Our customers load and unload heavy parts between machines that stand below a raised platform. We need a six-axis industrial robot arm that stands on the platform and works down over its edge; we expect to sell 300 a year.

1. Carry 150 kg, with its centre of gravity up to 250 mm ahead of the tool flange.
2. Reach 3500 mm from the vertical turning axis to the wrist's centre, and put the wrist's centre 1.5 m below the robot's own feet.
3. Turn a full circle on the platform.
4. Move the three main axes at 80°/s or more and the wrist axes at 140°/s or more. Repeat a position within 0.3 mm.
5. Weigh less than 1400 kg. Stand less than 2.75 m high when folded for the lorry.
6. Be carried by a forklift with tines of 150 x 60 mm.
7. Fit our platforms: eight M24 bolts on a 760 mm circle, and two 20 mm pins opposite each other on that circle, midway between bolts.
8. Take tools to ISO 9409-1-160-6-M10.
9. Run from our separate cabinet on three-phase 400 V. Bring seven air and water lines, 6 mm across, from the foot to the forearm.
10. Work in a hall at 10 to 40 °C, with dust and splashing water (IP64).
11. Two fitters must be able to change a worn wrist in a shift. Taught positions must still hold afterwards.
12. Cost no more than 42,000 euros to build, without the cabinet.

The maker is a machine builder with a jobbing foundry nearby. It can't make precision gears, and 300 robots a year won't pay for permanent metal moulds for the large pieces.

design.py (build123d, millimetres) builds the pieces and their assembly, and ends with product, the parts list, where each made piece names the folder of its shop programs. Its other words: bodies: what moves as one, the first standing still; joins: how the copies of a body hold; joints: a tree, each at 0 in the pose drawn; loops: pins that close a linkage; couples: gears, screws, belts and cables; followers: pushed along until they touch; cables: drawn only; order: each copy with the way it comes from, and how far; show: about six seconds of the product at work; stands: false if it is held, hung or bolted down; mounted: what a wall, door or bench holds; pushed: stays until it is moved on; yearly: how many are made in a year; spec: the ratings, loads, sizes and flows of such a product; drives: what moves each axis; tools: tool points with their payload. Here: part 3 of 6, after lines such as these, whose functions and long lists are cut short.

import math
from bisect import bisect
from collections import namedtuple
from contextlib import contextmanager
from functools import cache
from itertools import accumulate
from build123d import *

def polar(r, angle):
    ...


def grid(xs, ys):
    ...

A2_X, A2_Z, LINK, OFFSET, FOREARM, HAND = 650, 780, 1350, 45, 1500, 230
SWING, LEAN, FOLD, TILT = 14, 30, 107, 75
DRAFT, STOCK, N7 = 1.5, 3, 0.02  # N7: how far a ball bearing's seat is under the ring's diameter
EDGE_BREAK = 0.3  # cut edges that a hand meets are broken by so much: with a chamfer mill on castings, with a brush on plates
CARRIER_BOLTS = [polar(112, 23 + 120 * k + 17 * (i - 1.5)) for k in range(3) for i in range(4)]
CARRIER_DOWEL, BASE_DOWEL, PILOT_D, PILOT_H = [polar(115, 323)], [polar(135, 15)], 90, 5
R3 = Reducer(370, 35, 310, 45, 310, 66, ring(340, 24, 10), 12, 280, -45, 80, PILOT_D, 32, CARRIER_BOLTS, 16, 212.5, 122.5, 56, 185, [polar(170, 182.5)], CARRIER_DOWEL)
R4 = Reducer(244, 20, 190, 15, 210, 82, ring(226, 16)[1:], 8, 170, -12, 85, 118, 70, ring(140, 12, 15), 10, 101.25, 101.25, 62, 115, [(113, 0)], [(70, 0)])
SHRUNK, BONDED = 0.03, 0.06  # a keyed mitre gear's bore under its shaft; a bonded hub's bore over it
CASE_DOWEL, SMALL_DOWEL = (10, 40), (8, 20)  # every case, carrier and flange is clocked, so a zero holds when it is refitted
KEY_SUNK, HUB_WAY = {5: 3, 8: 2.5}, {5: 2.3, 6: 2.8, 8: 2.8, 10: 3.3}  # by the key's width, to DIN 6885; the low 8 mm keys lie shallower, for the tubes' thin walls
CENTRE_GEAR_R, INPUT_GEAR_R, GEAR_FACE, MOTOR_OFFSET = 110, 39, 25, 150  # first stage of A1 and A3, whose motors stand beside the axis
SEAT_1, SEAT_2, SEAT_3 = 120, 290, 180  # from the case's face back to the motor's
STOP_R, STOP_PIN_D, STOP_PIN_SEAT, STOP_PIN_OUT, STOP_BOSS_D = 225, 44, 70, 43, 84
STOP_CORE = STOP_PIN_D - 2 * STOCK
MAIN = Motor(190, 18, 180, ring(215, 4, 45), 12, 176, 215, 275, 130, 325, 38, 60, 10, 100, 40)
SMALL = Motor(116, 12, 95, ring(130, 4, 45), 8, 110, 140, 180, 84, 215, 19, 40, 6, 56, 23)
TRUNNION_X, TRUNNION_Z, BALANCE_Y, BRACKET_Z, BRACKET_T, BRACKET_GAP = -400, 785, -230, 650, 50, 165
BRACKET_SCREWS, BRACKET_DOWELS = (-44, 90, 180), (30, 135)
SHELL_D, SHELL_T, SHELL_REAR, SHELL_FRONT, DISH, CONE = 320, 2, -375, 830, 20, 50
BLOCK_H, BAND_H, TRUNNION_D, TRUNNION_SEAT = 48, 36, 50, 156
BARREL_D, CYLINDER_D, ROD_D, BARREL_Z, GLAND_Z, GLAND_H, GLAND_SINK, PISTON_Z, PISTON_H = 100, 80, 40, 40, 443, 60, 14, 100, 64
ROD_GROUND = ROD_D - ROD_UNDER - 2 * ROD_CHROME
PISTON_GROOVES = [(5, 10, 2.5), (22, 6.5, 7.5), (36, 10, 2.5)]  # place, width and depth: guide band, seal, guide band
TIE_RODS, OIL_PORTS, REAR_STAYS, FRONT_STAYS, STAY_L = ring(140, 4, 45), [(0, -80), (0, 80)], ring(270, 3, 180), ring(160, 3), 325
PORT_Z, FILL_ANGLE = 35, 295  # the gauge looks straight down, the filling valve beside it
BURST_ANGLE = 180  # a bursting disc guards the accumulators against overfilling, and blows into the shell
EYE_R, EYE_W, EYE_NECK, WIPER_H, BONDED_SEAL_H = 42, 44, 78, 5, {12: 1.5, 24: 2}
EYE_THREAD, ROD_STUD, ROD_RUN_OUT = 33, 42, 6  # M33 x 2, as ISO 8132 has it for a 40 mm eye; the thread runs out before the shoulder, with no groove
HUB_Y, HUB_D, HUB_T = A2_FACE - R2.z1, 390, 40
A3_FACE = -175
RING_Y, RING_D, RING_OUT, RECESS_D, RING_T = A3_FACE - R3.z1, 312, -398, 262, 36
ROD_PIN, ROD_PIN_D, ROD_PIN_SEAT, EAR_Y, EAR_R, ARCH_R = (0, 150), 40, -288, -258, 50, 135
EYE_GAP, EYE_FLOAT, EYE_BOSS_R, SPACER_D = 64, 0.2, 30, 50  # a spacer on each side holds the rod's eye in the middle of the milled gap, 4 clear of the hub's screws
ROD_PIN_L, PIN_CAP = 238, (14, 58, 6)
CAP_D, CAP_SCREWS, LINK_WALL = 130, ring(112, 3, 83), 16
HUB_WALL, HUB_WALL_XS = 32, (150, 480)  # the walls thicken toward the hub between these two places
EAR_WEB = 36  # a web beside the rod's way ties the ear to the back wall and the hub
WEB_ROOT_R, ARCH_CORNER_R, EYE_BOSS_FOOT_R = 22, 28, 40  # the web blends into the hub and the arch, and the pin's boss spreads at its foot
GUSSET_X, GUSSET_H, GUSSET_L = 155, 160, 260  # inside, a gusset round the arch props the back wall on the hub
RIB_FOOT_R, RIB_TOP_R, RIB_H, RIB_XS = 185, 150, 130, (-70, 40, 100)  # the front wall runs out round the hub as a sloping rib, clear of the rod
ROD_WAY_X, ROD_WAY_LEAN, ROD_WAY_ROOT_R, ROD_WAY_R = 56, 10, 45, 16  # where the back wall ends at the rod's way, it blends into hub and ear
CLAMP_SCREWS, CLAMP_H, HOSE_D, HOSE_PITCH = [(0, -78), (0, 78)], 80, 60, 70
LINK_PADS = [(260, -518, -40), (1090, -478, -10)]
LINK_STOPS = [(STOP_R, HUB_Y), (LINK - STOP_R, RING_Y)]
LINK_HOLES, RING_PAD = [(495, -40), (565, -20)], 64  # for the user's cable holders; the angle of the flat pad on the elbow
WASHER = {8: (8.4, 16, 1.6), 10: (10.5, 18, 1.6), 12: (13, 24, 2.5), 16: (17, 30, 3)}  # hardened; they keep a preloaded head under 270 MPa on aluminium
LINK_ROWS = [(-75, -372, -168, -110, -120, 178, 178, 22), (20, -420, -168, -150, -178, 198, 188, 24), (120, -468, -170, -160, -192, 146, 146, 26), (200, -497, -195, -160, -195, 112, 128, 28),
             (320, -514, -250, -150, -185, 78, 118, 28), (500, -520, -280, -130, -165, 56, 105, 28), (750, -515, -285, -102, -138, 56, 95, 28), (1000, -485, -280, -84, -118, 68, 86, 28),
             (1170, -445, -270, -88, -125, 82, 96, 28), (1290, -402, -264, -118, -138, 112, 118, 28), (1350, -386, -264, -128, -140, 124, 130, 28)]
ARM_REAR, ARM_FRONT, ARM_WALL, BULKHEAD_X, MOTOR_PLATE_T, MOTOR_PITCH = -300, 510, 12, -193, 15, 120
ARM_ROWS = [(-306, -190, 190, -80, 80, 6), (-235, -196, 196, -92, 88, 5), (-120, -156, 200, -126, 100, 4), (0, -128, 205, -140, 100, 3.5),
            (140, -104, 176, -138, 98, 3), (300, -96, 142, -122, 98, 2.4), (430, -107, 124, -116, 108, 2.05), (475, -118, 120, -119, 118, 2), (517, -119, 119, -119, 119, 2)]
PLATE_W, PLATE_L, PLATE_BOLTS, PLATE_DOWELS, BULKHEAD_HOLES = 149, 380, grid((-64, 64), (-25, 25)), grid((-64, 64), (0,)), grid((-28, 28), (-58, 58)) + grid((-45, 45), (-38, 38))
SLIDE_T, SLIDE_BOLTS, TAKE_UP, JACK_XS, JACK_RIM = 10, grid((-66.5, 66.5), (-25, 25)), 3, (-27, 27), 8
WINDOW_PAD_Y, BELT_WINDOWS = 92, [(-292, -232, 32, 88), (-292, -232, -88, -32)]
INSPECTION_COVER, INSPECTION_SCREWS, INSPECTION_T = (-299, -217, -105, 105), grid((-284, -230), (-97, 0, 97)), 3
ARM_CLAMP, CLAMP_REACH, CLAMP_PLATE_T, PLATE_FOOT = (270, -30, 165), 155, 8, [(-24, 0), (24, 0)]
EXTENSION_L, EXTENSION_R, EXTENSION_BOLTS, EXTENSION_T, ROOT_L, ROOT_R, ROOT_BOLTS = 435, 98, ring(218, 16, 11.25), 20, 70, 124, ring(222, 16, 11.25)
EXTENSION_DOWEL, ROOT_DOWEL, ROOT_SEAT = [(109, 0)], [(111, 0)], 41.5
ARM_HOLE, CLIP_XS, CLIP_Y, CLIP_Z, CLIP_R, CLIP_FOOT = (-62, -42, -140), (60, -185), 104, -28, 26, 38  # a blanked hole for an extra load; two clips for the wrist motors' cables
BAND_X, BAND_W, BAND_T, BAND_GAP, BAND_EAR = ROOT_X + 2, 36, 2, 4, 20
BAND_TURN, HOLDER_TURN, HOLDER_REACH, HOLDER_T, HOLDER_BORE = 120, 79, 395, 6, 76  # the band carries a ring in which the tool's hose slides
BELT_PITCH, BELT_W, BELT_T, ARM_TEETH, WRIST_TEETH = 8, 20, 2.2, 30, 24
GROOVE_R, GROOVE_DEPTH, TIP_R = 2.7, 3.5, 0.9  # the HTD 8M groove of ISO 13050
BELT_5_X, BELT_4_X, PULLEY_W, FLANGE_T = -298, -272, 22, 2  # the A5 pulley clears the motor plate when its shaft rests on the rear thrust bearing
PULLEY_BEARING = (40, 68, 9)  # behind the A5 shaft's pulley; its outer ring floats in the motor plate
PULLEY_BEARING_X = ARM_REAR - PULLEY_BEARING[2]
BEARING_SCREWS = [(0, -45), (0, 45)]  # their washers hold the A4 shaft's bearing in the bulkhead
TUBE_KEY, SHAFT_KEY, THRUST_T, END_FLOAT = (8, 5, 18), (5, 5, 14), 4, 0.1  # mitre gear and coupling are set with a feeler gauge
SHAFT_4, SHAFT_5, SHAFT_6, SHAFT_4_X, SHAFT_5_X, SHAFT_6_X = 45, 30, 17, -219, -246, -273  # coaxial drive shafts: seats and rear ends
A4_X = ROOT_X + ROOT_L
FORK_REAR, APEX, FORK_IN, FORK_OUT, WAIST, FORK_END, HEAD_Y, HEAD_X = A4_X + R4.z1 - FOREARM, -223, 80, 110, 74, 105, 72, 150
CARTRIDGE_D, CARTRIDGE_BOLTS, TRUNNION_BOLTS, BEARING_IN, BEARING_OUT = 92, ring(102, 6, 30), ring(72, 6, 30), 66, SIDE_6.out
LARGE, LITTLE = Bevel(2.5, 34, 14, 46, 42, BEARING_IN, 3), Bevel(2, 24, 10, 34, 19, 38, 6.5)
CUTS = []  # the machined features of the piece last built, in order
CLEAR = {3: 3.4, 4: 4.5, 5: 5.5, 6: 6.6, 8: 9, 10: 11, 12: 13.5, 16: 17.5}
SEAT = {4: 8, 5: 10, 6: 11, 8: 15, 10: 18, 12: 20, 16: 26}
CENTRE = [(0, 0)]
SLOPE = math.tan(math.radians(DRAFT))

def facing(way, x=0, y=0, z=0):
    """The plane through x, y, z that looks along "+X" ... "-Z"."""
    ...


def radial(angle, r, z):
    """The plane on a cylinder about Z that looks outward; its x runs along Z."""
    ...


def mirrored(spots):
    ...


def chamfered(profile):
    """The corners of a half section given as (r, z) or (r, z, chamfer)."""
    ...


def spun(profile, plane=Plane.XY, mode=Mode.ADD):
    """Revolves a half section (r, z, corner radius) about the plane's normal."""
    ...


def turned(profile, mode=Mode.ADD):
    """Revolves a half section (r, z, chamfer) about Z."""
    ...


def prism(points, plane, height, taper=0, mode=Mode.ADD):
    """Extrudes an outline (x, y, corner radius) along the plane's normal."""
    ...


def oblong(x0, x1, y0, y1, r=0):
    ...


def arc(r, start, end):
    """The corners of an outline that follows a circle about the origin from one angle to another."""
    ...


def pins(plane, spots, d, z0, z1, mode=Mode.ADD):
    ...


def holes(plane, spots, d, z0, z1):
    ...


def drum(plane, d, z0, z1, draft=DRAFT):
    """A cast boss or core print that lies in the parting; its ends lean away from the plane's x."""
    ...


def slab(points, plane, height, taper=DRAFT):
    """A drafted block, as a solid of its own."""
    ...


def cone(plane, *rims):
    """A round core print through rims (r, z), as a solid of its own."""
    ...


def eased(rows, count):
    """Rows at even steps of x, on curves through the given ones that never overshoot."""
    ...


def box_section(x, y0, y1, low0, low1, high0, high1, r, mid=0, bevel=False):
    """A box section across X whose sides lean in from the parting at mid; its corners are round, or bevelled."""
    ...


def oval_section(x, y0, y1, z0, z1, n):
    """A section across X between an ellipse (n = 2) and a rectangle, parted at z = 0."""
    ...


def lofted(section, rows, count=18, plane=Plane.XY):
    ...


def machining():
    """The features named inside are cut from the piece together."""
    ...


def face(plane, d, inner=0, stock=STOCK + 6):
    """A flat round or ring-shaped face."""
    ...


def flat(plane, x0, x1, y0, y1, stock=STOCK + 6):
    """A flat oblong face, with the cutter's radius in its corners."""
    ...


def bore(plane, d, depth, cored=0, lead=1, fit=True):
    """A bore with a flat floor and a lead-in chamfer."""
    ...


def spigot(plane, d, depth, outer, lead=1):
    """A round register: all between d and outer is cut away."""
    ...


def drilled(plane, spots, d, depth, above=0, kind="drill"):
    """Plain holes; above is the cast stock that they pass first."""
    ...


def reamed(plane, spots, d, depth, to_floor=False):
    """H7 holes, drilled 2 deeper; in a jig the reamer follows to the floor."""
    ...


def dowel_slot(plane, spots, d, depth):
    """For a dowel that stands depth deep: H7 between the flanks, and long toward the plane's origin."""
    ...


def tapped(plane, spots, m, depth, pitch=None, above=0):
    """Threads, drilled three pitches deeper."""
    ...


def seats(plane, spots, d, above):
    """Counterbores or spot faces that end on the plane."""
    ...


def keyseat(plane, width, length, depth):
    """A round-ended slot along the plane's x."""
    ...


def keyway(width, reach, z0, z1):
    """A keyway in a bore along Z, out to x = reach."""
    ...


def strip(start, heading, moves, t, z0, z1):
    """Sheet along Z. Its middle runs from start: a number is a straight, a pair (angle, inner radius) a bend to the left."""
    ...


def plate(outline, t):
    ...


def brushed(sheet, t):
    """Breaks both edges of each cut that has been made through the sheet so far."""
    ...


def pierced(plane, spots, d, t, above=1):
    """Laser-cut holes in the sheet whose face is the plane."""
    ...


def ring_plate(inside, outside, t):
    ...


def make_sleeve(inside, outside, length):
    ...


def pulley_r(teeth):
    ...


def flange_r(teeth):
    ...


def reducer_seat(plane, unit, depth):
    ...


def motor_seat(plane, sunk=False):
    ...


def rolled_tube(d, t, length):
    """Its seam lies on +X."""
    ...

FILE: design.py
# ---------------------------------------------------------------- counterbalance: a pulling oil cylinder on two nitrogen accumulators, in one shell
# Upright, its line runs through A2. Its 3770 mm2 pull with 41 kN at 110 bar there, 49 kN with the link arm level and 57 kN at the end of the stroke of 292.
# A fast full stroke at 55 C reaches 227 bar and 83 kN. Its O-rings are of 90 Shore A.
# Stretched out with 150 kg at 270 from the flange, it takes 7300 of 10600 Nm; at 20 C no pose, laden or empty, leaves A2 more than 5200 of its 5760

BRACKET_FOOT, GLAND_PORTS, FILL_PORT = BRACKET_Z - TRUNNION_Z, [facing("+Y", 0, 98, PORT_Z), facing("-Y", 0, -98, PORT_Z)], radial(FILL_ANGLE, 98, PORT_Z)
BURST_PORT = radial(BURST_ANGLE, 98, PORT_Z)
PIN_AT = (Pos(A2_X, BALANCE_Y, A2_Z) * Rot(0, -90 - LEAN, 0) * Pos(ROD_PIN[0], 0, ROD_PIN[1])).position
PIVOT = Vector(TRUNNION_X, BALANCE_Y, TRUNNION_Z)
ROD_L = round((PIN_AT - PIVOT).length - EYE_NECK - PISTON_Z - PISTON_H)
ROD_Z = (PIN_AT - PIVOT).length - EYE_NECK - ROD_L
PISTON_LOCK, ACCUMULATOR_SEAT = facing("+X", CYLINDER_D / 2 - 0.5, 0, PISTON_H - 9), facing("-Z", z=1 - BLOCK_H)


@cache
def bracket_form():
    outline = [(-66, BRACKET_FOOT - STOCK), (228, BRACKET_FOOT - STOCK), (228, BRACKET_FOOT + 16, 8), (16, 97, 14), (-62, 97, 14)]
    with BuildPart() as form:
        for way in (1, -1):
            prism(outline, Plane.XY, way * BRACKET_T / 2, 2)
        fillet(form.edges().group_by(Axis.Z)[0] + form.edges().group_by(Axis.Z)[-1], 2.5)
        for way in (1, -1):
            prism([(-46, BRACKET_FOOT + 16, 8), (204, BRACKET_FOOT + 16, 6), (8, 78, 10), (-46, 78, 8)], Plane.XY.offset(way * BRACKET_T / 2), -way * 4, 30, Mode.SUBTRACT)
    return form.part


def make_trunnion_bracket():
    """X forward and Y up from the trunnion; either face may look outward."""
    with BuildPart() as bracket:
        add(bracket_form())
        foot = facing("-Y", 0, BRACKET_FOOT)
        with machining():
            flat(foot, -80, 240, -32, 32, STOCK)
            reamed(foot, [(BRACKET_DOWELS[0], 0)], 16, 20)
            dowel_slot(foot, [(BRACKET_DOWELS[1], 0)], 16, 20)
            drilled(foot, [(x, 0) for x in BRACKET_SCREWS], CLEAR[12], 41)
            seats(facing("+Y", 0, BRACKET_FOOT + 40), [(x, 0) for x in BRACKET_SCREWS], WASHER[12][1] + 1, 195)
            for way, z in (("+Z", 21), ("-Z", -21)):
                bore(facing(way, z=z), 75, 5, lead=0.5)
            bore(facing("+Z", z=16), 55, 33, lead=0.5)
    return bracket.part


def make_trunnion_block():
    with BuildPart() as block:
        pins(Plane.XY, CENTRE, SHELL_D, -BLOCK_H, BLOCK_H)
        front, rear = facing("+Z", z=BLOCK_H), facing("-Z", z=-BLOCK_H)
        with machining():
            drilled(front, [polar(125, a) for a in (30, 150, 210, 330)], 8, 2 * BLOCK_H + 1, kind="tooling")
            for end in (front, rear):
                spigot(end, SHELL_D - 2 * SHELL_T - 0.6, BLOCK_H - BAND_H, SHELL_D + 38)
            bore(front, BARREL_D, BLOCK_H - BARREL_Z)
            drilled(front, CENTRE, 10, 2 * BLOCK_H + 1)  # the idle side breathes into the shell
            drilled(front, TIE_RODS, CLEAR[16], 2 * BLOCK_H + 1)
            drilled(front, OIL_PORTS, 8, 80)
            for x, y in OIL_PORTS:
                bore(facing("+Z", x, y, BLOCK_H), 16, 15, lead=0.5)
            seats(ACCUMULATOR_SEAT, OIL_PORTS, 40, 1)  # spot faces for the bonded seals
            tapped(ACCUMULATOR_SEAT, OIL_PORTS, 24, 20, 1.5)
            tapped(rear, REAR_STAYS, 8, 16)
            for way, side in (("+X", 1), ("-X", -1)):
                seat = facing(way, side * TRUNNION_SEAT)
                face(seat, 66, stock=4)
                bore(seat, TRUNNION_D, 46)
    return block.part


def make_trunnion_pin():
    r, collar = TRUNNION_D / 2, BRACKET_GAP + 3.6 - TRUNNION_SEAT
    with BuildPart() as pin:
        turned([(0, -44), (r + 0.02, -44, 1), (r + 0.02, 0), (31, 0, 0.5), (31, collar, 0.5), (r - 0.02, collar), (r - 0.02, 49, 1.5), (0, 49)])
    return pin.part


def make_barrel():
    r, top = BARREL_D / 2 - 0.05, GLAND_Z + GLAND_SINK
    with BuildPart() as barrel:
        turned([(CYLINDER_D / 2, BARREL_Z, 1.5), (r, BARREL_Z, 1), (r, top - 9), (r - 2.4, top - 9), (r - 2.4, top - 5), (r, top - 5), (r, top, 1), (CYLINDER_D / 2, top, 1.5)])
    return barrel.part


def make_gland():
    """The cylinder's head: seals, guides and wipes the rod, and joins the oil pipes to the bore."""
    land = ROD_D / 2 + 0.1  # backs the seal
    with BuildPart() as gland:
        turned([(BARREL_D / 2, 0, 1), (100, 0, 1), (100, GLAND_H, 1), (24, GLAND_H, 0.5), (24, GLAND_H - WIPER_H), (22, GLAND_H - WIPER_H, 0.5), (22, GLAND_H - 30), (land, GLAND_H - 30), (land, GLAND_SINK + 8), (25, GLAND_SINK + 8),
                (25, GLAND_SINK, 0.5), (BARREL_D / 2, GLAND_SINK)])
        rear = facing("-Z")
        with machining():
            drilled(rear, [polar(88, a) for a in (20, 160, 200, 340)], 8, GLAND_H + 1, kind="tooling")
            tapped(rear, TIE_RODS, 16, 28)
            for x, y in OIL_PORTS:
                bore(facing("-Z", x, y), 16, 15, lead=0.5)
            drilled(rear, OIL_PORTS, 8, 41)
            drilled(rear.offset(-GLAND_SINK), [(0, -32), (0, 32), polar(32, -FILL_ANGLE), polar(32, -BURST_ANGLE)], 8, 41 - GLAND_SINK)
            tapped(facing("+Z", z=GLAND_H), FRONT_STAYS, 8, 16)
            for port in (*GLAND_PORTS, FILL_PORT, BURST_PORT):
                seats(port, CENTRE, 24, 3)
                tapped(port, CENTRE, 12, 10, 1)
                drilled(port, CENTRE, 6, 66)
    return gland.part


def make_piston():
    """Rides on its two bands and never touches the barrel; a set screw locks it on the rod's thread."""
    r = CYLINDER_D / 2 - 0.2
    grooves = [corner for z, width, depth in PISTON_GROOVES for corner in ((r, z), (CYLINDER_D / 2 - depth, z), (CYLINDER_D / 2 - depth, z + width), (r, z + width))]
    with BuildPart() as piston:
        turned([(0, 0), (r, 0, 1), *grooves, (r, PISTON_H, 1), (0, PISTON_H)])
        with machining():
            tapped(facing("+Z", z=PISTON_H), CENTRE, 24, 32, 2)
            tapped(PISTON_LOCK, CENTRE, 10, 33, above=0.5)
    return piston.part


def make_piston_ring(groove, squeeze=0):
    """A guide band, or the seal as it is moulded."""
    _, width, depth = groove
    return make_sleeve(CYLINDER_D - 2 * depth, CYLINDER_D + squeeze - 0.04, width - 0.2)


def make_piston_rod():
    """A spanner on its two flats screws it into the piston and the eye."""
    r = ROD_GROUND / 2
    with BuildPart() as rod:
        turned([(0, -29), (12, -29, 1.5), (12, -4), (10.5, -4), (10.5, 0), (r, 0, 1.5), (r, ROD_L, 1.5), (EYE_THREAD / 2, ROD_L), (EYE_THREAD / 2, ROD_L + ROD_STUD, 1.5), (0, ROD_L + ROD_STUD)])
        with machining():
            for way, side in (("+X", 1), ("-X", -1)):
                keyseat(facing(way, side * (ROD_D / 2 - 1), 0, ROD_L - 18), 20, 44, 1)
    return rod.part


OIL_PIPE_L, PIPE_GROOVE = GLAND_Z - BLOCK_H + 2 * 15 - 1, 6.5


def make_oil_pipe():
    """Floats by 1 between the block and the gland; an O-ring in a groove at each end seals on the bore's wall."""
    grooves = [corner for z in (PIPE_GROOVE, OIL_PIPE_L - PIPE_GROOVE) for corner in ((7.97, z - 1.5), (6.4, z - 1.5), (6.4, z + 1.5), (7.97, z + 1.5))]
    with BuildPart() as pipe:
        turned([(4, 0), (7.97, 0, 0.5), *grooves, (7.97, OIL_PIPE_L, 0.5), (4, OIL_PIPE_L)])
    return pipe.part


def make_shell_stay():
    with BuildPart() as stay:
        turned([(0, -13), (4, -13, 0.8), (4, -2.5), (3.1, -2.5), (3.1, 0), (7, 0, 0.3), (7, STAY_L, 0.5), (0, STAY_L)])
        with machining():
            tapped(facing("+Z", z=STAY_L), CENTRE, 8, 16)
    return stay.part


def make_rear_shell():
    """Comes off for the accumulators' gas valves."""
    with BuildPart() as shell:
        rolled_tube(SHELL_D, SHELL_T, -SHELL_REAR - DISH - BAND_H)
    return shell.part


def make_front_shell():
    with BuildPart() as shell:
        rolled_tube(SHELL_D, SHELL_T, SHELL_FRONT - CONE - BAND_H)
        with machining():
            for angle, d in ((270, 44), (FILL_ANGLE, 32)):  # for the gauge and the filling hose
                pierced(radial(angle, SHELL_D / 2, GLAND_Z + PORT_Z - BAND_H), CENTRE, d, 2 * SHELL_T)
    return shell.part


SHELL_R = SHELL_D / 2 - SHELL_T
REAR_DISH = [(0, 0), (SHELL_R, 0, 10), (SHELL_R, DISH - SHELL_T)]
FRONT_DISH = [(34, 0), (SHELL_R - 38, 0, 12), (SHELL_R, 38, 12), (SHELL_R, CONE - SHELL_T)]


def make_rear_dish():
    """Spun; z = 0 is its inner face."""
    r, t = SHELL_R, SHELL_T
    with BuildPart() as dish:
        spun([*REAR_DISH, (r + t, DISH - t), (r + t, -t, 10 + t), (0, -t)])
        with machining():
            drilled(facing("-Z", z=-t), REAR_STAYS, CLEAR[8], t + 1)
    return dish.part


def make_front_dish():
    r, t, lean = SHELL_R, SHELL_T, SHELL_T * math.tan(math.radians(22.5))
    with BuildPart() as dish:
        spun([*FRONT_DISH, (r + t, CONE - t), (r + t, 38 - lean, 12 + t), (r - 38 + lean, -t, 12 + t), (34, -t)])
        with machining():
            drilled(facing("-Z", z=-t), FRONT_STAYS, CLEAR[8], t + 1)
    return dish.part

# ---------------------------------------------------------------- link arm


@cache
def link_rib():
    foot, (toe, crest, heel) = HUB_Y - HUB_T + 8, RIB_XS
    with BuildPart() as rib:
        spun([(ARCH_R, foot), (RIB_FOOT_R, foot), (RIB_TOP_R, foot - RIB_H), (ARCH_R, foot - RIB_H)], facing("+Y"))
        prism([(toe, foot), (crest, foot - RIB_H), (heel, foot - RIB_H), (heel, foot)], Plane.XY, -HUB_D, mode=Mode.INTERSECT)
    return rib.part


@cache
def link_form():
    """The link arm's outside as cast, parted at z = 0."""
    with BuildPart() as form:
        add(lofted(box_section, LINK_ROWS, 17))
        add(drum(facing("+Y"), HUB_D, HUB_Y - HUB_T + 6, HUB_Y + 1.8, 1.1))
        add(link_rib())
        elbow = facing("+Y", LINK)
        spun([(0, RING_Y - 20), (RING_D / 2, RING_Y - 20), (RING_D / 2, RING_OUT + 6, 12), (RECESS_D / 2 - 6, RING_OUT - 2), (0, RING_OUT - 2)], elbow)
        add(drum(elbow, RING_D, RING_Y - 20, RING_Y + 2))
        add(drum(facing("+Y", STOP_R), STOP_BOSS_D, HUB_Y - 76, HUB_Y + 2))
        add(drum(facing("+Y", LINK - STOP_R), STOP_BOSS_D, RING_Y - 35, RING_Y + 2))
        x, z = polar(RING_D / 2 + 3, RING_PAD)
        with BuildPart():
            prism(oblong(LINK + x - 34, LINK + x + 34, RING_OUT + 14, RING_Y - 44, 6), Plane.XY.offset(100), 70, DRAFT)
            split(bisect_by=Plane((LINK + x, 0, z), z_dir=(x, 0, z)), keep=Keep.BOTTOM)
        for x, y, z in LINK_PADS:
            for way, high in ((1, z + 95), (-1, 95 - z)):
                prism(oblong(x - 28, x + 28, y - 5, y + 52, 8), Plane.XY, way * high, DRAFT)
    return form.part


@cache
def link_prints():
    """Core prints: the arch round A2, the elbow's recess, the two centre holes and the stop pins' holes."""
    return [drum(facing("+Y"), 2 * ARCH_R + 260, -560, HUB_Y - 12), drum(facing("+Y", LINK), RECESS_D, -470, RING_Y - RING_T - 7),
            drum(facing("+Y"), PILOT_D - 2 * STOCK, -220, HUB_Y + 50), drum(facing("+Y", LINK), PILOT_D - 2 * STOCK, -320, RING_Y + 50),
            *(drum(facing("+Y", x), STOP_CORE, y - STOP_PIN_SEAT + STOCK, y + 70) for x, y in LINK_STOPS)]


def link_hollow(x, y0, y1, low0, low1, high0, high1, r):
    """The core's section inside one of the link arm's."""
    near, far = HUB_WALL_XS
    wall = LINK_WALL + (HUB_WALL - LINK_WALL) * min(max((far - x) / (far - near), 0), 1)
    return x, y0 + wall, min(y1 - wall, HUB_Y - HUB_T - 5), low0 + wall, low1 + wall, high0 - wall, high1 - wall, r - 10


@cache
def link_room():
    """What the cores leave hollow."""
    (px, pz), floor = ROD_PIN, HUB_Y - HUB_T - 2
    rows = [link_hollow(*row) for row in eased(LINK_ROWS, 58) if 20 < row[0] < 1185]
    side = facing("-Y", 0, floor)
    with BuildPart() as room:
        with BuildSketch(side) as arch:
            Circle(ARCH_R)
            Polygon((0, 0), (0, -ARCH_R), (-30, -215), (-120, -215), (-120, 215), (px, 215), align=None)
            with Locations(ROD_PIN):
                Circle(EAR_R, mode=Mode.SUBTRACT)
            Polygon((px, pz - EAR_R), (150, pz - EAR_R), (150, 220), (px, 220), align=None, mode=Mode.SUBTRACT)
            fillet(arch.vertices().sort_by_distance((ARCH_R, pz - EAR_R))[0], ARCH_CORNER_R)
        extrude(amount=345)
        fillet(room.edges().sort_by_distance((ROD_WAY_X, floor, pz - EAR_R))[0], WEB_ROOT_R)
        add(link_rib(), mode=Mode.SUBTRACT)
        way = Plane(Pos(ROD_WAY_X, 0, pz - EAR_R) * Rot(0, ROD_WAY_LEAN, 0))
        prism([(-140, EAR_Y, ROD_WAY_R), (0, EAR_Y, ROD_WAY_R), (0, floor, ROD_WAY_ROOT_R), (-140, floor, ROD_WAY_R)], way.offset(-45), 140)  # way of the counterbalance's rod
        add(cone(facing("-Y", px, floor, pz), (EYE_BOSS_FOOT_R, 0), (EYE_BOSS_R, floor - BALANCE_Y - EYE_GAP / 2 + STOCK)), mode=Mode.SUBTRACT)
        web = slab(oblong(px, HUB_WALL_XS[1], pz - EAR_R, 220), side, floor - EAR_Y + EAR_WEB, 0)
        gusset = slab([(floor, pz), (floor - GUSSET_H, pz), (floor, pz - GUSSET_L)], facing("+X", px), GUSSET_X, 0)
        add(lofted(box_section, rows, 13) - Solid.make_cylinder(EAR_R, 300, Plane((px, EAR_Y, pz), z_dir=(0, -1, 0))) - web - gusset)
        pins(side, [ROD_PIN], ROD_PIN_D - 2 * STOCK, 0, 300)
        pins(facing("+X", 0, -338), CENTRE, 64, 1150, LINK - 100)
        for x, y in LINK_STOPS:  # bosses behind the stop pins
            holes(facing("+Y", x), CENTRE, STOP_BOSS_D - 8, y - STOP_PIN_SEAT - 10, y)
        add(link_prints()[1:])
    return room.part

def make_link_arm():
    with BuildPart() as link:
        add(link_form())
        add(link_room(), mode=Mode.SUBTRACT)
        with machining():
            for x, y, d, thick, stop in ((0, HUB_Y, HUB_D, HUB_T, STOP_R), (LINK, RING_Y, RING_D, RING_T, LINK - STOP_R)):
                inner, outer = facing("+Y", x, y), facing("-Y", x, y - thick)
                face(inner, d + 8, PILOT_D - 20, 6.5)
                face(facing("+Y", stop, y), STOP_BOSS_D + 8, stock=6.5)
                bore(facing("+Y", stop, y), STOP_PIN_D, STOP_PIN_SEAT)
                bore(inner, PILOT_D, thick + 4, PILOT_D - 2 * STOCK)
                drilled(inner, mirrored(CARRIER_BOLTS), CLEAR[16], thick + 1)
                dowel_slot(inner, mirrored(CARRIER_DOWEL), 16, 20)
                face(outer, CAP_D + 6, PILOT_D - 20)
                seats(outer.offset(-WASHER[16][2]), CARRIER_BOLTS, WASHER[16][1] + 2, WEB_ROOT_R + 5)
                tapped(outer, CAP_SCREWS, 6, 14)
            drilled(facing("+Y", 0, HUB_Y), mirrored([ROD_PIN]), ROD_PIN_D, HUB_Y - ROD_PIN_SEAT + 1, kind="line bore")
            seats(facing("-Y", 0, ROD_PIN_SEAT), [ROD_PIN], ROD_PIN_D + 6, 140)
            bore(facing("-Y", ROD_PIN[0], HUB_Y - ROD_PIN_L - 40, ROD_PIN[1]), PIN_CAP[1] + 2, 40.5, ROD_PIN_D - 2 * STOCK, 0, False)
            flat(facing("+Z", ROD_PIN[0], BALANCE_Y, ROD_PIN[1] - EYE_BOSS_R - 4), -42, 42, -EYE_GAP / 2, EYE_GAP / 2, EYE_BOSS_R + EAR_R + 8)
            tapped(facing("+Z", ROD_PIN[0], -330, ROD_PIN[1] + EAR_R), CENTRE, 10, EAR_R - 12, above=10)
            for x, y, z in LINK_PADS:
                pad = facing("-Y", x, y, z)
                flat(pad, -31, 31, -100, 100)
                tapped(pad, CLAMP_SCREWS, 8, 20)
            tapped(facing("-Y", 0, -517), LINK_HOLES, 8, 8, above=5)
    return link.part


def make_hub_cap():
    """Keeps dirt and water out of the hub; z = 0 on its seat."""
    r = PILOT_D / 2 - 0.03
    with BuildPart() as cap:
        turned([(0, -14), (r, -14, 1), (r, -9), (r - 2.4, -9), (r - 2.4, -5), (r, -5), (r, 0), (CAP_D / 2, 0, 0.5), (CAP_D / 2, 16, 3), (0, 16)])
        with machining():
            seats(facing("+Z", z=9), CAP_SCREWS, SEAT[6], 7)
            drilled(facing("+Z", z=9), CAP_SCREWS, CLEAR[6], 10)
    return cap.part


def make_stop_pin():
    """Meets a buffer, or A1's lever, just past each end of the range."""
    r = STOP_PIN_D / 2 + 0.03
    with BuildPart() as pin:
        turned([(0, -STOP_PIN_SEAT), (r, -STOP_PIN_SEAT, 1.5), (r, STOP_PIN_OUT, 1.5), (0, STOP_PIN_OUT)])
    return pin.part


def make_rod_pin():
    """Hardened and ground where the eye turns on it. Its Z runs outward from the link arm's hub; a set screw holds it by the waist."""
    r, seat, waist = ROD_PIN_D / 2 - 0.01, HUB_Y - ROD_PIN_SEAT, HUB_Y + 330
    with BuildPart() as pin:
        turned([(0, 2), (r, 2, 1.5), (r, seat), (22.8, seat, 0.5), (22.8, waist - 6), (20, waist - 6), (20, waist + 6), (22.8, waist + 6), (22.8, ROD_PIN_L, 1.5), (0, ROD_PIN_L)])
        with machining():
            tapped(facing("+Z", z=ROD_PIN_L), CENTRE, 12, 20)  # for the cap, and the puller
    return pin.part


SPACER_L = (EYE_GAP - EYE_W - EYE_FLOAT) / 2


def make_eye_spacer():
    r = ROD_PIN_D / 2 + 0.05
    with BuildPart() as spacer:
        turned([(r, 0, 0.5), (SPACER_D / 2, 0, 0.5), (SPACER_D / 2, SPACER_L, 0.5), (r, SPACER_L, 0.5)])
    return spacer.part


# ---------------------------------------------------------------- arm, extension and the wrist's drive shafts

SEAT_A3 = facing("-Y", 0, A3_FACE, OFFSET)
MOTOR_A3 = facing("+Y", 0, A3_FACE + SEAT_3, OFFSET + MOTOR_OFFSET)
ARM_PAD = Plane(ARM_CLAMP, (1, 0, 0), (0, -SLOPE, 1))
ARM_ENDS = Plane((0, 0, 0), (0, 0, 1), (1, 0, 0))
CLIP_SEATS = [facing("+Y", x, CLIP_Y, CLIP_Z) for x in CLIP_XS]
MOTOR_X = ARM_REAR - MOTOR_PLATE_T
MOTOR_SPOTS = [(0, -MOTOR_PITCH), (0, 0), (0, MOTOR_PITCH)]  # A4, A6 and A5
SLIDE_SPOTS = [(x, centre + y) for _, centre in MOTOR_SPOTS[::2] for x, y in SLIDE_BOLTS]
JACK_SEATS = [facing(way, 0, side * PLATE_L / 2, SLIDE_T / 2) for way, side in (("-Y", -1), ("+Y", 1))]
WINDOW_PAD = facing("+Y", 0, WINDOW_PAD_Y)


def arm_body(rows):
    return lofted(lambda x, z0, z1, y0, y1, n: oval_section(x, z0, z1, -y1, -y0, n), rows, 14, Plane.XZ)


@cache
def arm_form():
    """The arm's outside as cast, parted at y = 0."""
    x, y, z = ARM_CLAMP
    with BuildPart() as form:
        add(arm_body(ARM_ROWS))
        add(drum(ARM_ENDS, 440, ARM_REAR + 1.5, ARM_FRONT - 0.8), mode=Mode.INTERSECT)
        spun([(0, STOCK), (R3.flange / 2 + 3, STOCK, 3), (R3.flange / 2 + 8, A3_FACE), (150, A3_FACE - 30, 30), (70, A3_FACE - 70), (0, A3_FACE - 70)], SEAT_A3)
        prism(oblong(-140, 140, -200, 102, 40), MOTOR_A3.offset(STOCK), 120, -DRAFT, Mode.SUBTRACT)  # room for the motor
        spun([(0, STOCK), (130, STOCK), (131, -5), (127, 28 - SEAT_3, 16), (0, 28 - SEAT_3)], MOTOR_A3)
        for way, far in ((1, 20 - y), (-1, 12)):
            prism(oblong(x - 42, x + 42, 100, z - y * SLOPE, 8), facing("-Y"), way * far, DRAFT)
        x0, x1, z0, z1 = INSPECTION_COVER
        prism(oblong(x0 - 4, x1 + 3, z0 - 3, z1 + 3, 8), WINDOW_PAD.offset(-30), 30 + STOCK, DRAFT)
        for seat in CLIP_SEATS:
            spun([(0, -20), (17, -20), (15, 0, 2), (0, 0)], seat)
    return form.part


@cache
def arm_prints():
    gears, motor = cone(SEAT_A3, (R3.spigot / 2 - STOCK - 2, 45), (R3.spigot / 2 - STOCK, 0)), cone(MOTOR_A3, (MAIN.pilot / 2 - STOCK - 2, 60), (MAIN.pilot / 2 - STOCK, 0))
    with BuildPart() as rear:
        for way in (1, -1):
            prism(oblong(ARM_REAR - 70, ARM_REAR + 10, -180, 180), facing("-Y"), way * 60, DRAFT)
    windows = [slab(oblong(*box, 12), WINDOW_PAD.offset(-44), 74) for box in BELT_WINDOWS]
    return [rear.part, gears, motor, drum(ARM_ENDS, 164, ARM_FRONT - 60, ARM_FRONT + 80), *windows]


@cache
def arm_room():
    """The way of the shafts, the belts' room with its windows, and the A3 gear chamber."""
    wall = ARM_WALL
    rows = [(x, z0 + wall, z1 - wall, y0 + wall, y1 - wall, n) for x, z0, z1, y0, y1, n in eased(ARM_ROWS, 42) if -175 < x < 480]
    with BuildPart() as room:
        add(arm_body(rows))
        with BuildPart(mode=Mode.SUBTRACT):
            pins(SEAT_A3, CENTRE, R3.flange + 4, -94, 0)
            pins(MOTOR_A3, CENTRE, 216, -SEAT_3, 0)
            prism(oblong(-152, 152, -200, 114, 50), MOTOR_A3.offset(-34), 150)
        prism(oblong(-54, 54, -168, 168, 44), facing("+X", ARM_REAR - 20), BULKHEAD_X - ARM_REAR + 20 - STOCK)
        pins(facing("+X"), CENTRE, 66, BULKHEAD_X - 10, -150)
        pins(SEAT_A3, CENTRE, R3.spigot - 2 * STOCK, -R3.back - 32, 1)
        pins(MOTOR_A3, CENTRE, MAIN.pilot - 2 * STOCK, R3.back - SEAT_3 - 2, 1)
        add(arm_prints()[1:])
    return room.part


def make_arm():
    with BuildPart() as arm:
        add(arm_form())
        add(arm_room(), mode=Mode.SUBTRACT)
        rear, front, bulkhead = facing("-X", ARM_REAR), facing("+X", ARM_FRONT), facing("-X", BULKHEAD_X)
        with machining():
            drilled(facing("-X", BULKHEAD_X - 20), BULKHEAD_HOLES, 8, 60, kind="tooling")
            reducer_seat(SEAT_A3, R3, R3.back + 2)
            motor_seat(MOTOR_A3, True)
            flat(rear, -90, 104, -200, 200, 6)
            tapped(rear, PLATE_BOLTS + SLIDE_SPOTS, 8, 16)
            reamed(rear, PLATE_DOWELS, SMALL_DOWEL[0], SMALL_DOWEL[1] / 2)
            flat(WINDOW_PAD, *(edge + more for edge, more in zip(INSPECTION_COVER, (-10, 8, -8, 8))), STOCK)
            tapped(WINDOW_PAD, INSPECTION_SCREWS, 5, 11)
            face(bulkhead, 86, 46, STOCK)
            flat(bulkhead, -12, 12, -57, 57, STOCK)
            bore(bulkhead, 75 - N7, 16, 66, 0.5)
            tapped(bulkhead, BEARING_SCREWS, 6, 12)
            face(front, 250, 140, 6)
            bore(front, 170, 7, 164)
            tapped(front, EXTENSION_BOLTS, 10, 25)
            dowel_slot(front, EXTENSION_DOWEL, SMALL_DOWEL[0], SMALL_DOWEL[1] / 2)
            tapped(facing("-Z", *ARM_HOLE), CENTRE, 12, 18, above=5)
            for seat in CLIP_SEATS:
                tapped(seat, CENTRE, 6, 9, above=0.5)
            tapped(ARM_PAD, PLATE_FOOT, 8, 18)
    return arm.part


def make_clamp_plate():
    """Holds the hoses' clamp out beside the arm."""
    with BuildPart() as holder:
        plate([(-95, -CLAMP_REACH - 22, 8), (95, -CLAMP_REACH - 22, 8), (95, 22 - CLAMP_REACH, 15), (40, -50, 30), (40, 18, 8), (-40, 18, 8), (-40, -50, 30), (-95, 22 - CLAMP_REACH, 15)], CLAMP_PLATE_T)
        top = facing("+Z", z=CLAMP_PLATE_T)
        with machining():
            pierced(top, PLATE_FOOT, CLEAR[8], CLAMP_PLATE_T)
            tapped(top, [(y, -CLAMP_REACH) for _, y in CLAMP_SCREWS], 8, CLAMP_PLATE_T + 3)
    return holder.part


def make_motor_plate():
    """Its Z points forward. The A6 motor hangs on its back; a step at each end takes a slide, whose screws pass on into the arm."""
    half = SMALL.square / 2
    with BuildPart() as back:
        plate(oblong(-PLATE_W / 2, PLATE_W / 2, -PLATE_L / 2, PLATE_L / 2, 44), MOTOR_PLATE_T)
        brushed(back, MOTOR_PLATE_T)
        rear = facing("-Z")
        with machining():
            for side in (-1, 1):
                flat(rear.offset(-SLIDE_T), -PLATE_W / 2 - 12, PLATE_W / 2 + 12, *sorted((side * (half + 0.5), side * (PLATE_L / 2 - JACK_RIM))), SLIDE_T)
            for x, y in MOTOR_SPOTS[::2]:
                bore(facing("-Z", x, y, SLIDE_T), 92, MOTOR_PLATE_T - SLIDE_T + 1, lead=0, fit=False)
            drilled(rear.offset(-SLIDE_T), SLIDE_SPOTS, CLEAR[8], MOTOR_PLATE_T - SLIDE_T + 1)
            bore(rear, SMALL.pilot, 4, lead=0.5)
            bore(rear.offset(-4), PULLEY_BEARING[1] + N7, MOTOR_PLATE_T - 3, lead=0)
            tapped(rear, SMALL.bolts, SMALL.m, MOTOR_PLATE_T + 3)
            seats(rear.offset(-9), PLATE_BOLTS, 14, 9)
            drilled(rear.offset(-9), PLATE_BOLTS, CLEAR[8], MOTOR_PLATE_T - 8)
            reamed(rear, PLATE_DOWELS[:1], SMALL_DOWEL[0], MOTOR_PLATE_T + 1)
            dowel_slot(rear, PLATE_DOWELS[1:], SMALL_DOWEL[0], MOTOR_PLATE_T)
            for seat in JACK_SEATS:
                drilled(seat, grid(JACK_XS, (0,)), CLEAR[6], JACK_RIM + 1)
    return back.part


def make_motor_slide():
    """Its Z points forward and its Y outward, from the motor's pilot."""
    x, y = PLATE_W / 2, SMALL.square / 2
    with BuildPart() as slide:
        plate([(-x, -y, 3), (x, -y, 3), (x, y, 32), (-x, y, 32)], SLIDE_T)
        rear = facing("-Z")
        with machining():
            bore(rear, SMALL.pilot, SLIDE_T + 1, lead=0.5)
            tapped(rear, SMALL.bolts, SMALL.m, SLIDE_T + 3)
            for spot in SLIDE_BOLTS:
                keyseat(Plane(spot, (0, 1, 0), (0, 0, -1)), 10, 10 + 2 * TAKE_UP, SLIDE_T + 0.5)
            tapped(facing("+Y", 0, y, SLIDE_T / 2), grid(JACK_XS, (0,)), 6, 12)
    return slide.part


def make_inspection_cover():
    """Closes both belt windows."""
    with BuildPart() as cover:
        plate(oblong(*INSPECTION_COVER, 8), INSPECTION_T)
        brushed(cover, INSPECTION_T)
        with machining():
            pierced(facing("+Z", z=INSPECTION_T), INSPECTION_SCREWS, 6, INSPECTION_T)
    return cover.part


EXTENSION_CAST = [(74, -9), (122, -7), (122, EXTENSION_T + 2), (EXTENSION_R + 4, EXTENSION_T + 4), (EXTENSION_R, EXTENSION_T + 12, 10), (EXTENSION_R, 310, 200), (ROOT_R + STOCK, 408, 30), (ROOT_R + STOCK, EXTENSION_L + 2),
                  (92, EXTENSION_L + 4), (92, 385, 30), (EXTENSION_R - 11, 320, 100), (EXTENSION_R - 11, 50, 30), (74, 20, 10)]
EXTENSION_CUTS = {"rear": [(70, -10), (70, -5), (84, -5), (84.94, -4), (84.94, 0), (118, 0), (119, 1), (119, EXTENSION_T + 6), (125, EXTENSION_T + 6), (125, -10)],
                  "seat": [(EXTENSION_R + 1, EXTENSION_T), (119 - EDGE_BREAK, EXTENSION_T), (119, EXTENSION_T - EDGE_BREAK), (125, EXTENSION_T - EDGE_BREAK), (125, EXTENSION_T + 14), (EXTENSION_R + 1, EXTENSION_T + 14)],
                  "front": [(90, EXTENSION_L - 8), (95, EXTENSION_L - 8), (95, EXTENSION_L - 1), (96, EXTENSION_L), (ROOT_R - 1, EXTENSION_L), (ROOT_R, EXTENSION_L - 1), (ROOT_R, 385), (130, 385), (130, EXTENSION_L + 6), (90, EXTENSION_L + 6)]}


def make_arm_extension():
    with BuildPart() as tube:
        spun(EXTENSION_CAST)
        for cut in EXTENSION_CUTS.values():
            spun(cut, mode=Mode.SUBTRACT)
        with machining():
            drilled(facing("-Z"), EXTENSION_BOLTS, CLEAR[10], EXTENSION_T + 1)
            tapped(facing("+Z", z=EXTENSION_L), ROOT_BOLTS, 10, 20)
            for end, spot in ((facing("-Z"), EXTENSION_DOWEL), (facing("+Z", z=EXTENSION_L), ROOT_DOWEL)):
                reamed(end, spot, SMALL_DOWEL[0], SMALL_DOWEL[1] / 2, True)
    return tube.part


def make_wrist_root():
    with BuildPart() as root:
        turned([(86, -5, 1), (94.97, -5, 1), (94.97, 0), (ROOT_R, 0, 1), (ROOT_R, ROOT_L, 1), (R4.spigot / 2, ROOT_L, 1), (R4.spigot / 2, ROOT_L - R4.back - 2), (86, ROOT_L - R4.back - 2)])
        with machining():
            seats(facing("+Z", z=ROOT_SEAT), ROOT_BOLTS, WASHER[10][1] + 1, ROOT_L - ROOT_SEAT)
            drilled(facing("+Z", z=ROOT_SEAT), ROOT_BOLTS, CLEAR[10], ROOT_SEAT + 1)
            dowel_slot(facing("-Z"), ROOT_DOWEL, SMALL_DOWEL[0], SMALL_DOWEL[1] / 2)
            dowel_slot(facing("+Z", z=ROOT_L), R4.case_dowel, SMALL_DOWEL[0], SMALL_DOWEL[1] / 2)
            tapped(facing("+Z", z=ROOT_L), R4.case_bolts, R4.m, 18)
    return root.part


def make_hose_band():
    """Strap on the wrist root that carries the hose's holder; its ears point along +X."""
    t, r = BAND_T, 3
    y = BAND_GAP / 2 + t + r
    x = math.sqrt((ROOT_R + t + r) ** 2 - y * y)
    turn = math.degrees(math.atan2(y, x))
    with BuildPart() as band:
        strip((x + BAND_EAR, BAND_GAP / 2 + t / 2), 180, [BAND_EAR, (turn - 90, r), (360 - 2 * turn, ROOT_R), (turn - 90, r), BAND_EAR], t, 0, BAND_W)
        with machining():
            for way, side in (("+Y", 1), ("-Y", -1)):
                pierced(facing(way, ROOT_R + 16, side * (BAND_GAP / 2 + t), BAND_W / 2), CENTRE, CLEAR[6], t)
    return band.part


def make_hose_holder():
    """Welded on the band; X points from the arm's axis to the hose."""
    rim = HOLDER_BORE / 2 + 12
    with BuildPart() as holder:
        plate([(HOLDER_REACH - rim - 25, -14, 40), (HOLDER_REACH - rim, -rim, 30), (HOLDER_REACH + rim, -rim, rim), (HOLDER_REACH + rim, rim, rim), (HOLDER_REACH - rim, rim, 30), (HOLDER_REACH - rim - 25, 14, 40),
               *arc(ROOT_R + BAND_T, 14, -14)], HOLDER_T)
        brushed(holder, HOLDER_T)
        with machining():
            pierced(facing("+Z", z=HOLDER_T), [(HOLDER_REACH, 0)], HOLDER_BORE, HOLDER_T)
    return holder.part


def groove_corners(r):
    """Half a groove on +X in a rim of radius r: its root's centre, and the tip radius's centre with the places where it meets root and rim."""
    root, reach, out = Vector(r - GROOVE_DEPTH + GROOVE_R, 0), GROOVE_R + TIP_R, r - TIP_R
    x = (out ** 2 - reach ** 2 + root.X ** 2) / (2 * root.X)
    tip = Vector(x, math.sqrt(out ** 2 - x ** 2))
    return root, tip, root + (tip - root) * (GROOVE_R / reach), tip * (r / out)


def pulley(teeth, profile, z, key=None):
    """A blank with its grooves from z on, and its keyway (width, reach, from, to)."""
    r = pulley_r(teeth)
    root, tip, flank, land = groove_corners(r)
    crest, beyond = tip + (flank + land - tip * 2).normalized() * TIP_R, land + Vector(4, 0)
    up, down = ([Vector(p.X, side * p.Y) for p in (flank, crest, land, beyond)] for side in (1, -1))
    groove = Wire([Edge.make_three_point_arc(down[0], root - Vector(GROOVE_R, 0), up[0]), Edge.make_three_point_arc(*up[:3]), Edge.make_line(*up[2:]), Edge.make_line(up[3], down[3]),
                   Edge.make_line(down[3], down[2]), Edge.make_three_point_arc(*down[2::-1])])
    with BuildPart() as wheel:
        turned(profile)
        with BuildSketch(Plane.XY.offset(z)):
            with PolarLocations(0, teeth):
                add(Face(groove))
        extrude(amount=PULLEY_W, dir=(0, 0, 1), mode=Mode.SUBTRACT)
        CUTS.append({"kind": "teeth", "teeth": teeth, "r": r, "span": (z, z + PULLEY_W)})
        if key:
            with machining():
                keyway(*key)
    return wheel.part


def rim(teeth, z, side):
    """The toothed rim from z on, with a flange before it (side -1) or after it (1)."""
    r, wide, top = pulley_r(teeth), flange_r(teeth), z + PULLEY_W
    if side < 0:
        return [(wide, z - FLANGE_T, 0.3), (wide, z, 1), (r, z), (r, top, 0.5)]
    return [(r, z, 0.5), (r, top), (wide, top, 1), (wide, top + FLANGE_T, 0.3)]


def motor_pulley(belt_x):
    """Z from the motor's face; a screw and washer in the shaft's end hold it."""
    z, r, end = belt_x - MOTOR_X, SMALL.shaft / 2 + 0.01, SMALL.nose + 0.5
    top = [(13, z + PULLEY_W, 0.5), (13, end), (r, end)] if z + PULLEY_W > end else [(18, z + PULLEY_W), (18, end, 0.5), (r, end)]
    return pulley(ARM_TEETH, [(r, 4, 0.5), (18, 4, 0.5), (18, z - FLANGE_T), *rim(ARM_TEETH, z, -1), *top], z, (SMALL.key, r + HUB_WAY[SMALL.key], 4, end))


def make_a4_motor_pulley():
    return motor_pulley(BELT_4_X)


def make_a5_motor_pulley():
    return motor_pulley(BELT_5_X)


def cup_pulley(z, shaft, seat, end, cup, hub, journal=()):
    """Reaches back over the next inner shaft's end; keyed and bonded. Its flange and the motor pulley's guide the belt between them."""
    r = (shaft + BONDED) / 2
    rear = journal or [(cup / 2, z, 0.5)]
    return pulley(ARM_TEETH, [*rear, *rim(ARM_TEETH, z, 1), (hub / 2, z + PULLEY_W + FLANGE_T), (hub / 2, end, (hub - shaft) / 4), (r, end, 0.5), (r, seat), (cup / 2, seat)], z, (8, r + 2.7, rear[0][1] if journal else seat, end))


def make_a4_shaft_pulley():
    return cup_pulley(BELT_4_X, SHAFT_4, SHAFT_4_X, BULKHEAD_X, 52, 62)


def make_a5_shaft_pulley():
    """Its journal runs in the motor plate, so the belt pulls between two bearings."""
    cup, r = 35, (PULLEY_BEARING[0] + TIGHT) / 2
    journal = [(cup / 2, PULLEY_BEARING_X, 0.5), (r, PULLEY_BEARING_X, 0.5), (r, ARM_REAR), (r + 3, ARM_REAR), (r + 3, BELT_5_X)]
    return cup_pulley(BELT_5_X, SHAFT_5, SHAFT_5_X, SHAFT_4_X - 3, cup, 48, journal)


def make_wrist_pulley():
    r, z = SHAFT_6 / 2 + 0.02, BEARING_OUT + 3
    return pulley(WRIST_TEETH, [(r, BEARING_OUT, 0.3), (11, BEARING_OUT), (11, z - FLANGE_T), *rim(WRIST_TEETH, z, -1), (r, z + PULLEY_W, 0.3)], z, (5, r + HUB_WAY[5], BEARING_OUT, z + PULLEY_W))


def make_pulley_flange():
    """Goes on after the belt, and holds a wrist pulley on its shaft."""
    with BuildPart() as disc:
        ring_plate(CLEAR[6] / 2, flange_r(WRIST_TEETH), FLANGE_T)
    return disc.part


def make_motor_coupling():
    """Keyed and bonded on the innermost shaft; the A6 motor's shaft slides in it."""
    a, b, start, end = SMALL.shaft / 2 + 0.02, (SHAFT_6 + BONDED) / 2, MOTOR_X + 5.5, SHAFT_5_X - THRUST_T - END_FLOAT
    with BuildPart() as coupling:
        turned([(a, start, 0.5), (16, start, 0.5), (16, end, 0.5), (b, end, 0.5), (b, SHAFT_6_X - 1), (a, SHAFT_6_X - 1)])
        with machining():
            keyway(5, b + HUB_WAY[5], start, end)
            keyway(SMALL.key, -a - HUB_WAY[SMALL.key], start, end)
    return coupling.part


# The wrist has its own two stub shafts, whose keyed couplings slide on the arm's long shafts, so it comes off as one unit
COUPLING_X, JOINT_X, STUB_X, KEYED = A4_X + 47, A4_X + 93, A4_X + 117, 22  # the A5 coupling's rear, the A6 shafts' joint, the A5 stub's rear, and how far a tube is in its coupling
SHAFT_4_END, SHAFT_5_END, SHAFT_6_END, STUB_6_X = A4_X + 44, COUPLING_X + KEYED, JOINT_X - 0.5, JOINT_X + 0.5
STUB_5_END, STUB_6_END = FOREARM + APEX - LITTLE.back - THRUST_T - END_FLOAT, FOREARM + APEX - LITTLE.recess
STUB_BEARINGS = (FOREARM + APEX - LARGE.back - 13, STUB_X + KEYED + 2)
SHAFT_4_SEATS, SHAFT_5_RACE = (BULKHEAD_X + 16, A4_X - 22), SHAFT_4_X + 15
SHAFT_4_BORE, SHAFT_5_BORE, STUB_BORE, NEEDLE_W, TIGHT, RACE = 36.6, 22.6, 23, 12, 0.012, -0.005  # over size for a ball bearing (k6), under for needles (h5)
# Each tube carries the next shaft in two thin ball bearings, bonded at the floors of deep seats; the ground shaft slides through them.
# The three shafts sag by less than 0.1, their first critical speed is 4400 rpm, and the belts' 600 N tilt the needle cup by 0.3 mrad
MIDDLE_BEARING, CORE_BEARING, MIDDLE_DEPTH, CORE_DEPTH, SEAT_PLAY, SLIP = (SHAFT_5, 37, 4), (SHAFT_6, 23, 4), 220, 260, 0.03, 0.02
MIDDLE_XS = (SHAFT_4_X + MIDDLE_DEPTH - MIDDLE_BEARING[2], SHAFT_4_END - MIDDLE_DEPTH)
CORE_XS = (SHAFT_5_X + CORE_DEPTH - CORE_BEARING[2], SHAFT_5_END - CORE_DEPTH)
SHAFT_4_BORES = [(MIDDLE_BEARING[1] - TIGHT, SHAFT_4_X, SHAFT_4_X + NEEDLE_W), (MIDDLE_BEARING[1] + SEAT_PLAY, SHAFT_4_X + NEEDLE_W, SHAFT_4_X + MIDDLE_DEPTH), (MIDDLE_BEARING[1] + SEAT_PLAY, MIDDLE_XS[1], SHAFT_4_END)]
KEYS_4, KEYS_5, KEYS_6 = (SHAFT_4_X + 13, SHAFT_4_END - 20), (SHAFT_5_X + 12, SHAFT_5_END - 11), (SHAFT_6_X + 13, SHAFT_6_END - 10)
STUB_KEYS_5, STUB_KEYS_6 = (STUB_X + 11, STUB_5_END - 12), (JOINT_X + 10, STUB_6_END - 10)


def key_seats(d, spots, key):
    for z in spots:
        keyseat(Plane((d / 2, 0, z), (0, 0, 1), (1, 0, 0)), key[0], key[2], KEY_SUNK[key[0]])


def make_a4_shaft():
    """Drawn tube, ground outside and inside at both ends."""
    r, raw, (z0, z1), (a, b) = (SHAFT_4 + TIGHT) / 2, SHAFT_4 / 2 + 0.5, (SHAFT_4_X, SHAFT_4_END), SHAFT_4_SEATS
    with BuildPart() as tube:
        spun(chamfered([(SHAFT_4_BORE / 2, z0), (r, z0, 0.3), (r, a), (raw, a), (raw, b), (r, b), (r, z1, 0.3), (SHAFT_4_BORE / 2, z1)]))
        for seat in SHAFT_4_BORES:
            holes(Plane.XY, CENTRE, *seat)
        with machining():
            key_seats(SHAFT_4, KEYS_4, TUBE_KEY)
    return tube.part


def make_a5_shaft():
    """Drawn tube, reamed at both ends and ground all along; its rear end is the needles' race."""
    race, r, (z0, z1) = (SHAFT_5 + RACE) / 2, (SHAFT_5 - SLIP) / 2, (SHAFT_5_X, SHAFT_5_END)
    with BuildPart() as tube:
        spun(chamfered([(SHAFT_5_BORE / 2, z0), (race, z0, 0.3), (race, SHAFT_5_RACE), (r, SHAFT_5_RACE), (r, z1, 0.3), (SHAFT_5_BORE / 2, z1)]))
        with machining():
            key_seats(SHAFT_5, KEYS_5, TUBE_KEY)
            for end in (facing("-Z", z=z0), facing("+Z", z=z1)):
                reamed(end, CENTRE, CORE_BEARING[1] + SEAT_PLAY, CORE_DEPTH - 2, True)
    return tube.part


def inner_shaft(d, z0, z1, keys):
    with BuildPart() as shaft:
        spun(chamfered([(0, z0), (d / 2, z0, 0.3), (d / 2, z1, 0.3), (0, z1)]))
        with machining():
            key_seats(SHAFT_6, keys, SHAFT_KEY)
    return shaft.part


def make_a6_shaft():
    return inner_shaft(SHAFT_6 - SLIP, SHAFT_6_X, SHAFT_6_END, KEYS_6)


def make_a6_stub():
    return inner_shaft(SHAFT_6 + RACE, STUB_6_X, STUB_6_END, STUB_KEYS_6)


def make_a5_stub():
    """Runs in two ball bearings, and carries the A6 stub in two needle bearings and between two thrust bearings."""
    r, inside = (SHAFT_5 + TIGHT) / 2, (STUB_BORE - TIGHT) / 2
    with BuildPart() as stub:
        turned([(inside, STUB_X, 0.5), (r, STUB_X, 0.5), (r, STUB_5_END, 0.5), (inside, STUB_5_END, 0.5)])
        with machining():
            key_seats(SHAFT_5, STUB_KEYS_5, TUBE_KEY)
    return stub.part


def make_a5_coupling():
    """Keyed and bonded on the stub; the long tube slides in up to its land."""
    r, end = (SHAFT_5 + BONDED) / 2, STUB_X + KEYED
    with BuildPart() as coupling:
        turned([(r, COUPLING_X, 1.5), (21, COUPLING_X, 1), (21, end, 1), (r, end, 0.5), (r, STUB_X - THRUST_T - 2), (14, STUB_X - THRUST_T - 2), (14, SHAFT_5_END + 0.3), (r, SHAFT_5_END + 0.3)])
        with machining():
            keyway(8, r + 2.7, COUPLING_X, end)
    return coupling.part


def make_a6_coupling():
    """Keyed and bonded on the stub, inside the A5 coupling; the long shaft slides in it."""
    r, start, end = (SHAFT_6 + BONDED) / 2, JOINT_X - 20, STUB_X - THRUST_T - END_FLOAT
    with BuildPart() as coupling:
        turned([(r, start, 1.5), (13.5, start, 0.5), (13.5, end, 0.3), (r, end, 0.3)])
        with machining():
            keyway(5, r + HUB_WAY[5], start, end)
    return coupling.part


# ---------------------------------------------------------------- in-line wrist

SEAT_A5, SUPPORT_A5, SEAT_A6 = facing("+Y", 0, FORK_OUT), facing("-Y", 0, -FORK_OUT), facing("+X", HEAD_X)


def cheek_outline(plane, end, less=0):
    """Two round ends and a waist that the tilting head clears."""
    with BuildSketch(plane) as outline:
        Circle(end - less)
        SlotCenterPoint((APEX / 2, 0), (0, 0), 2 * (WAIST - less))
        fillet([v for v in outline.vertices() if -end < v.X < 0], 40 + less)
    return outline.sketch
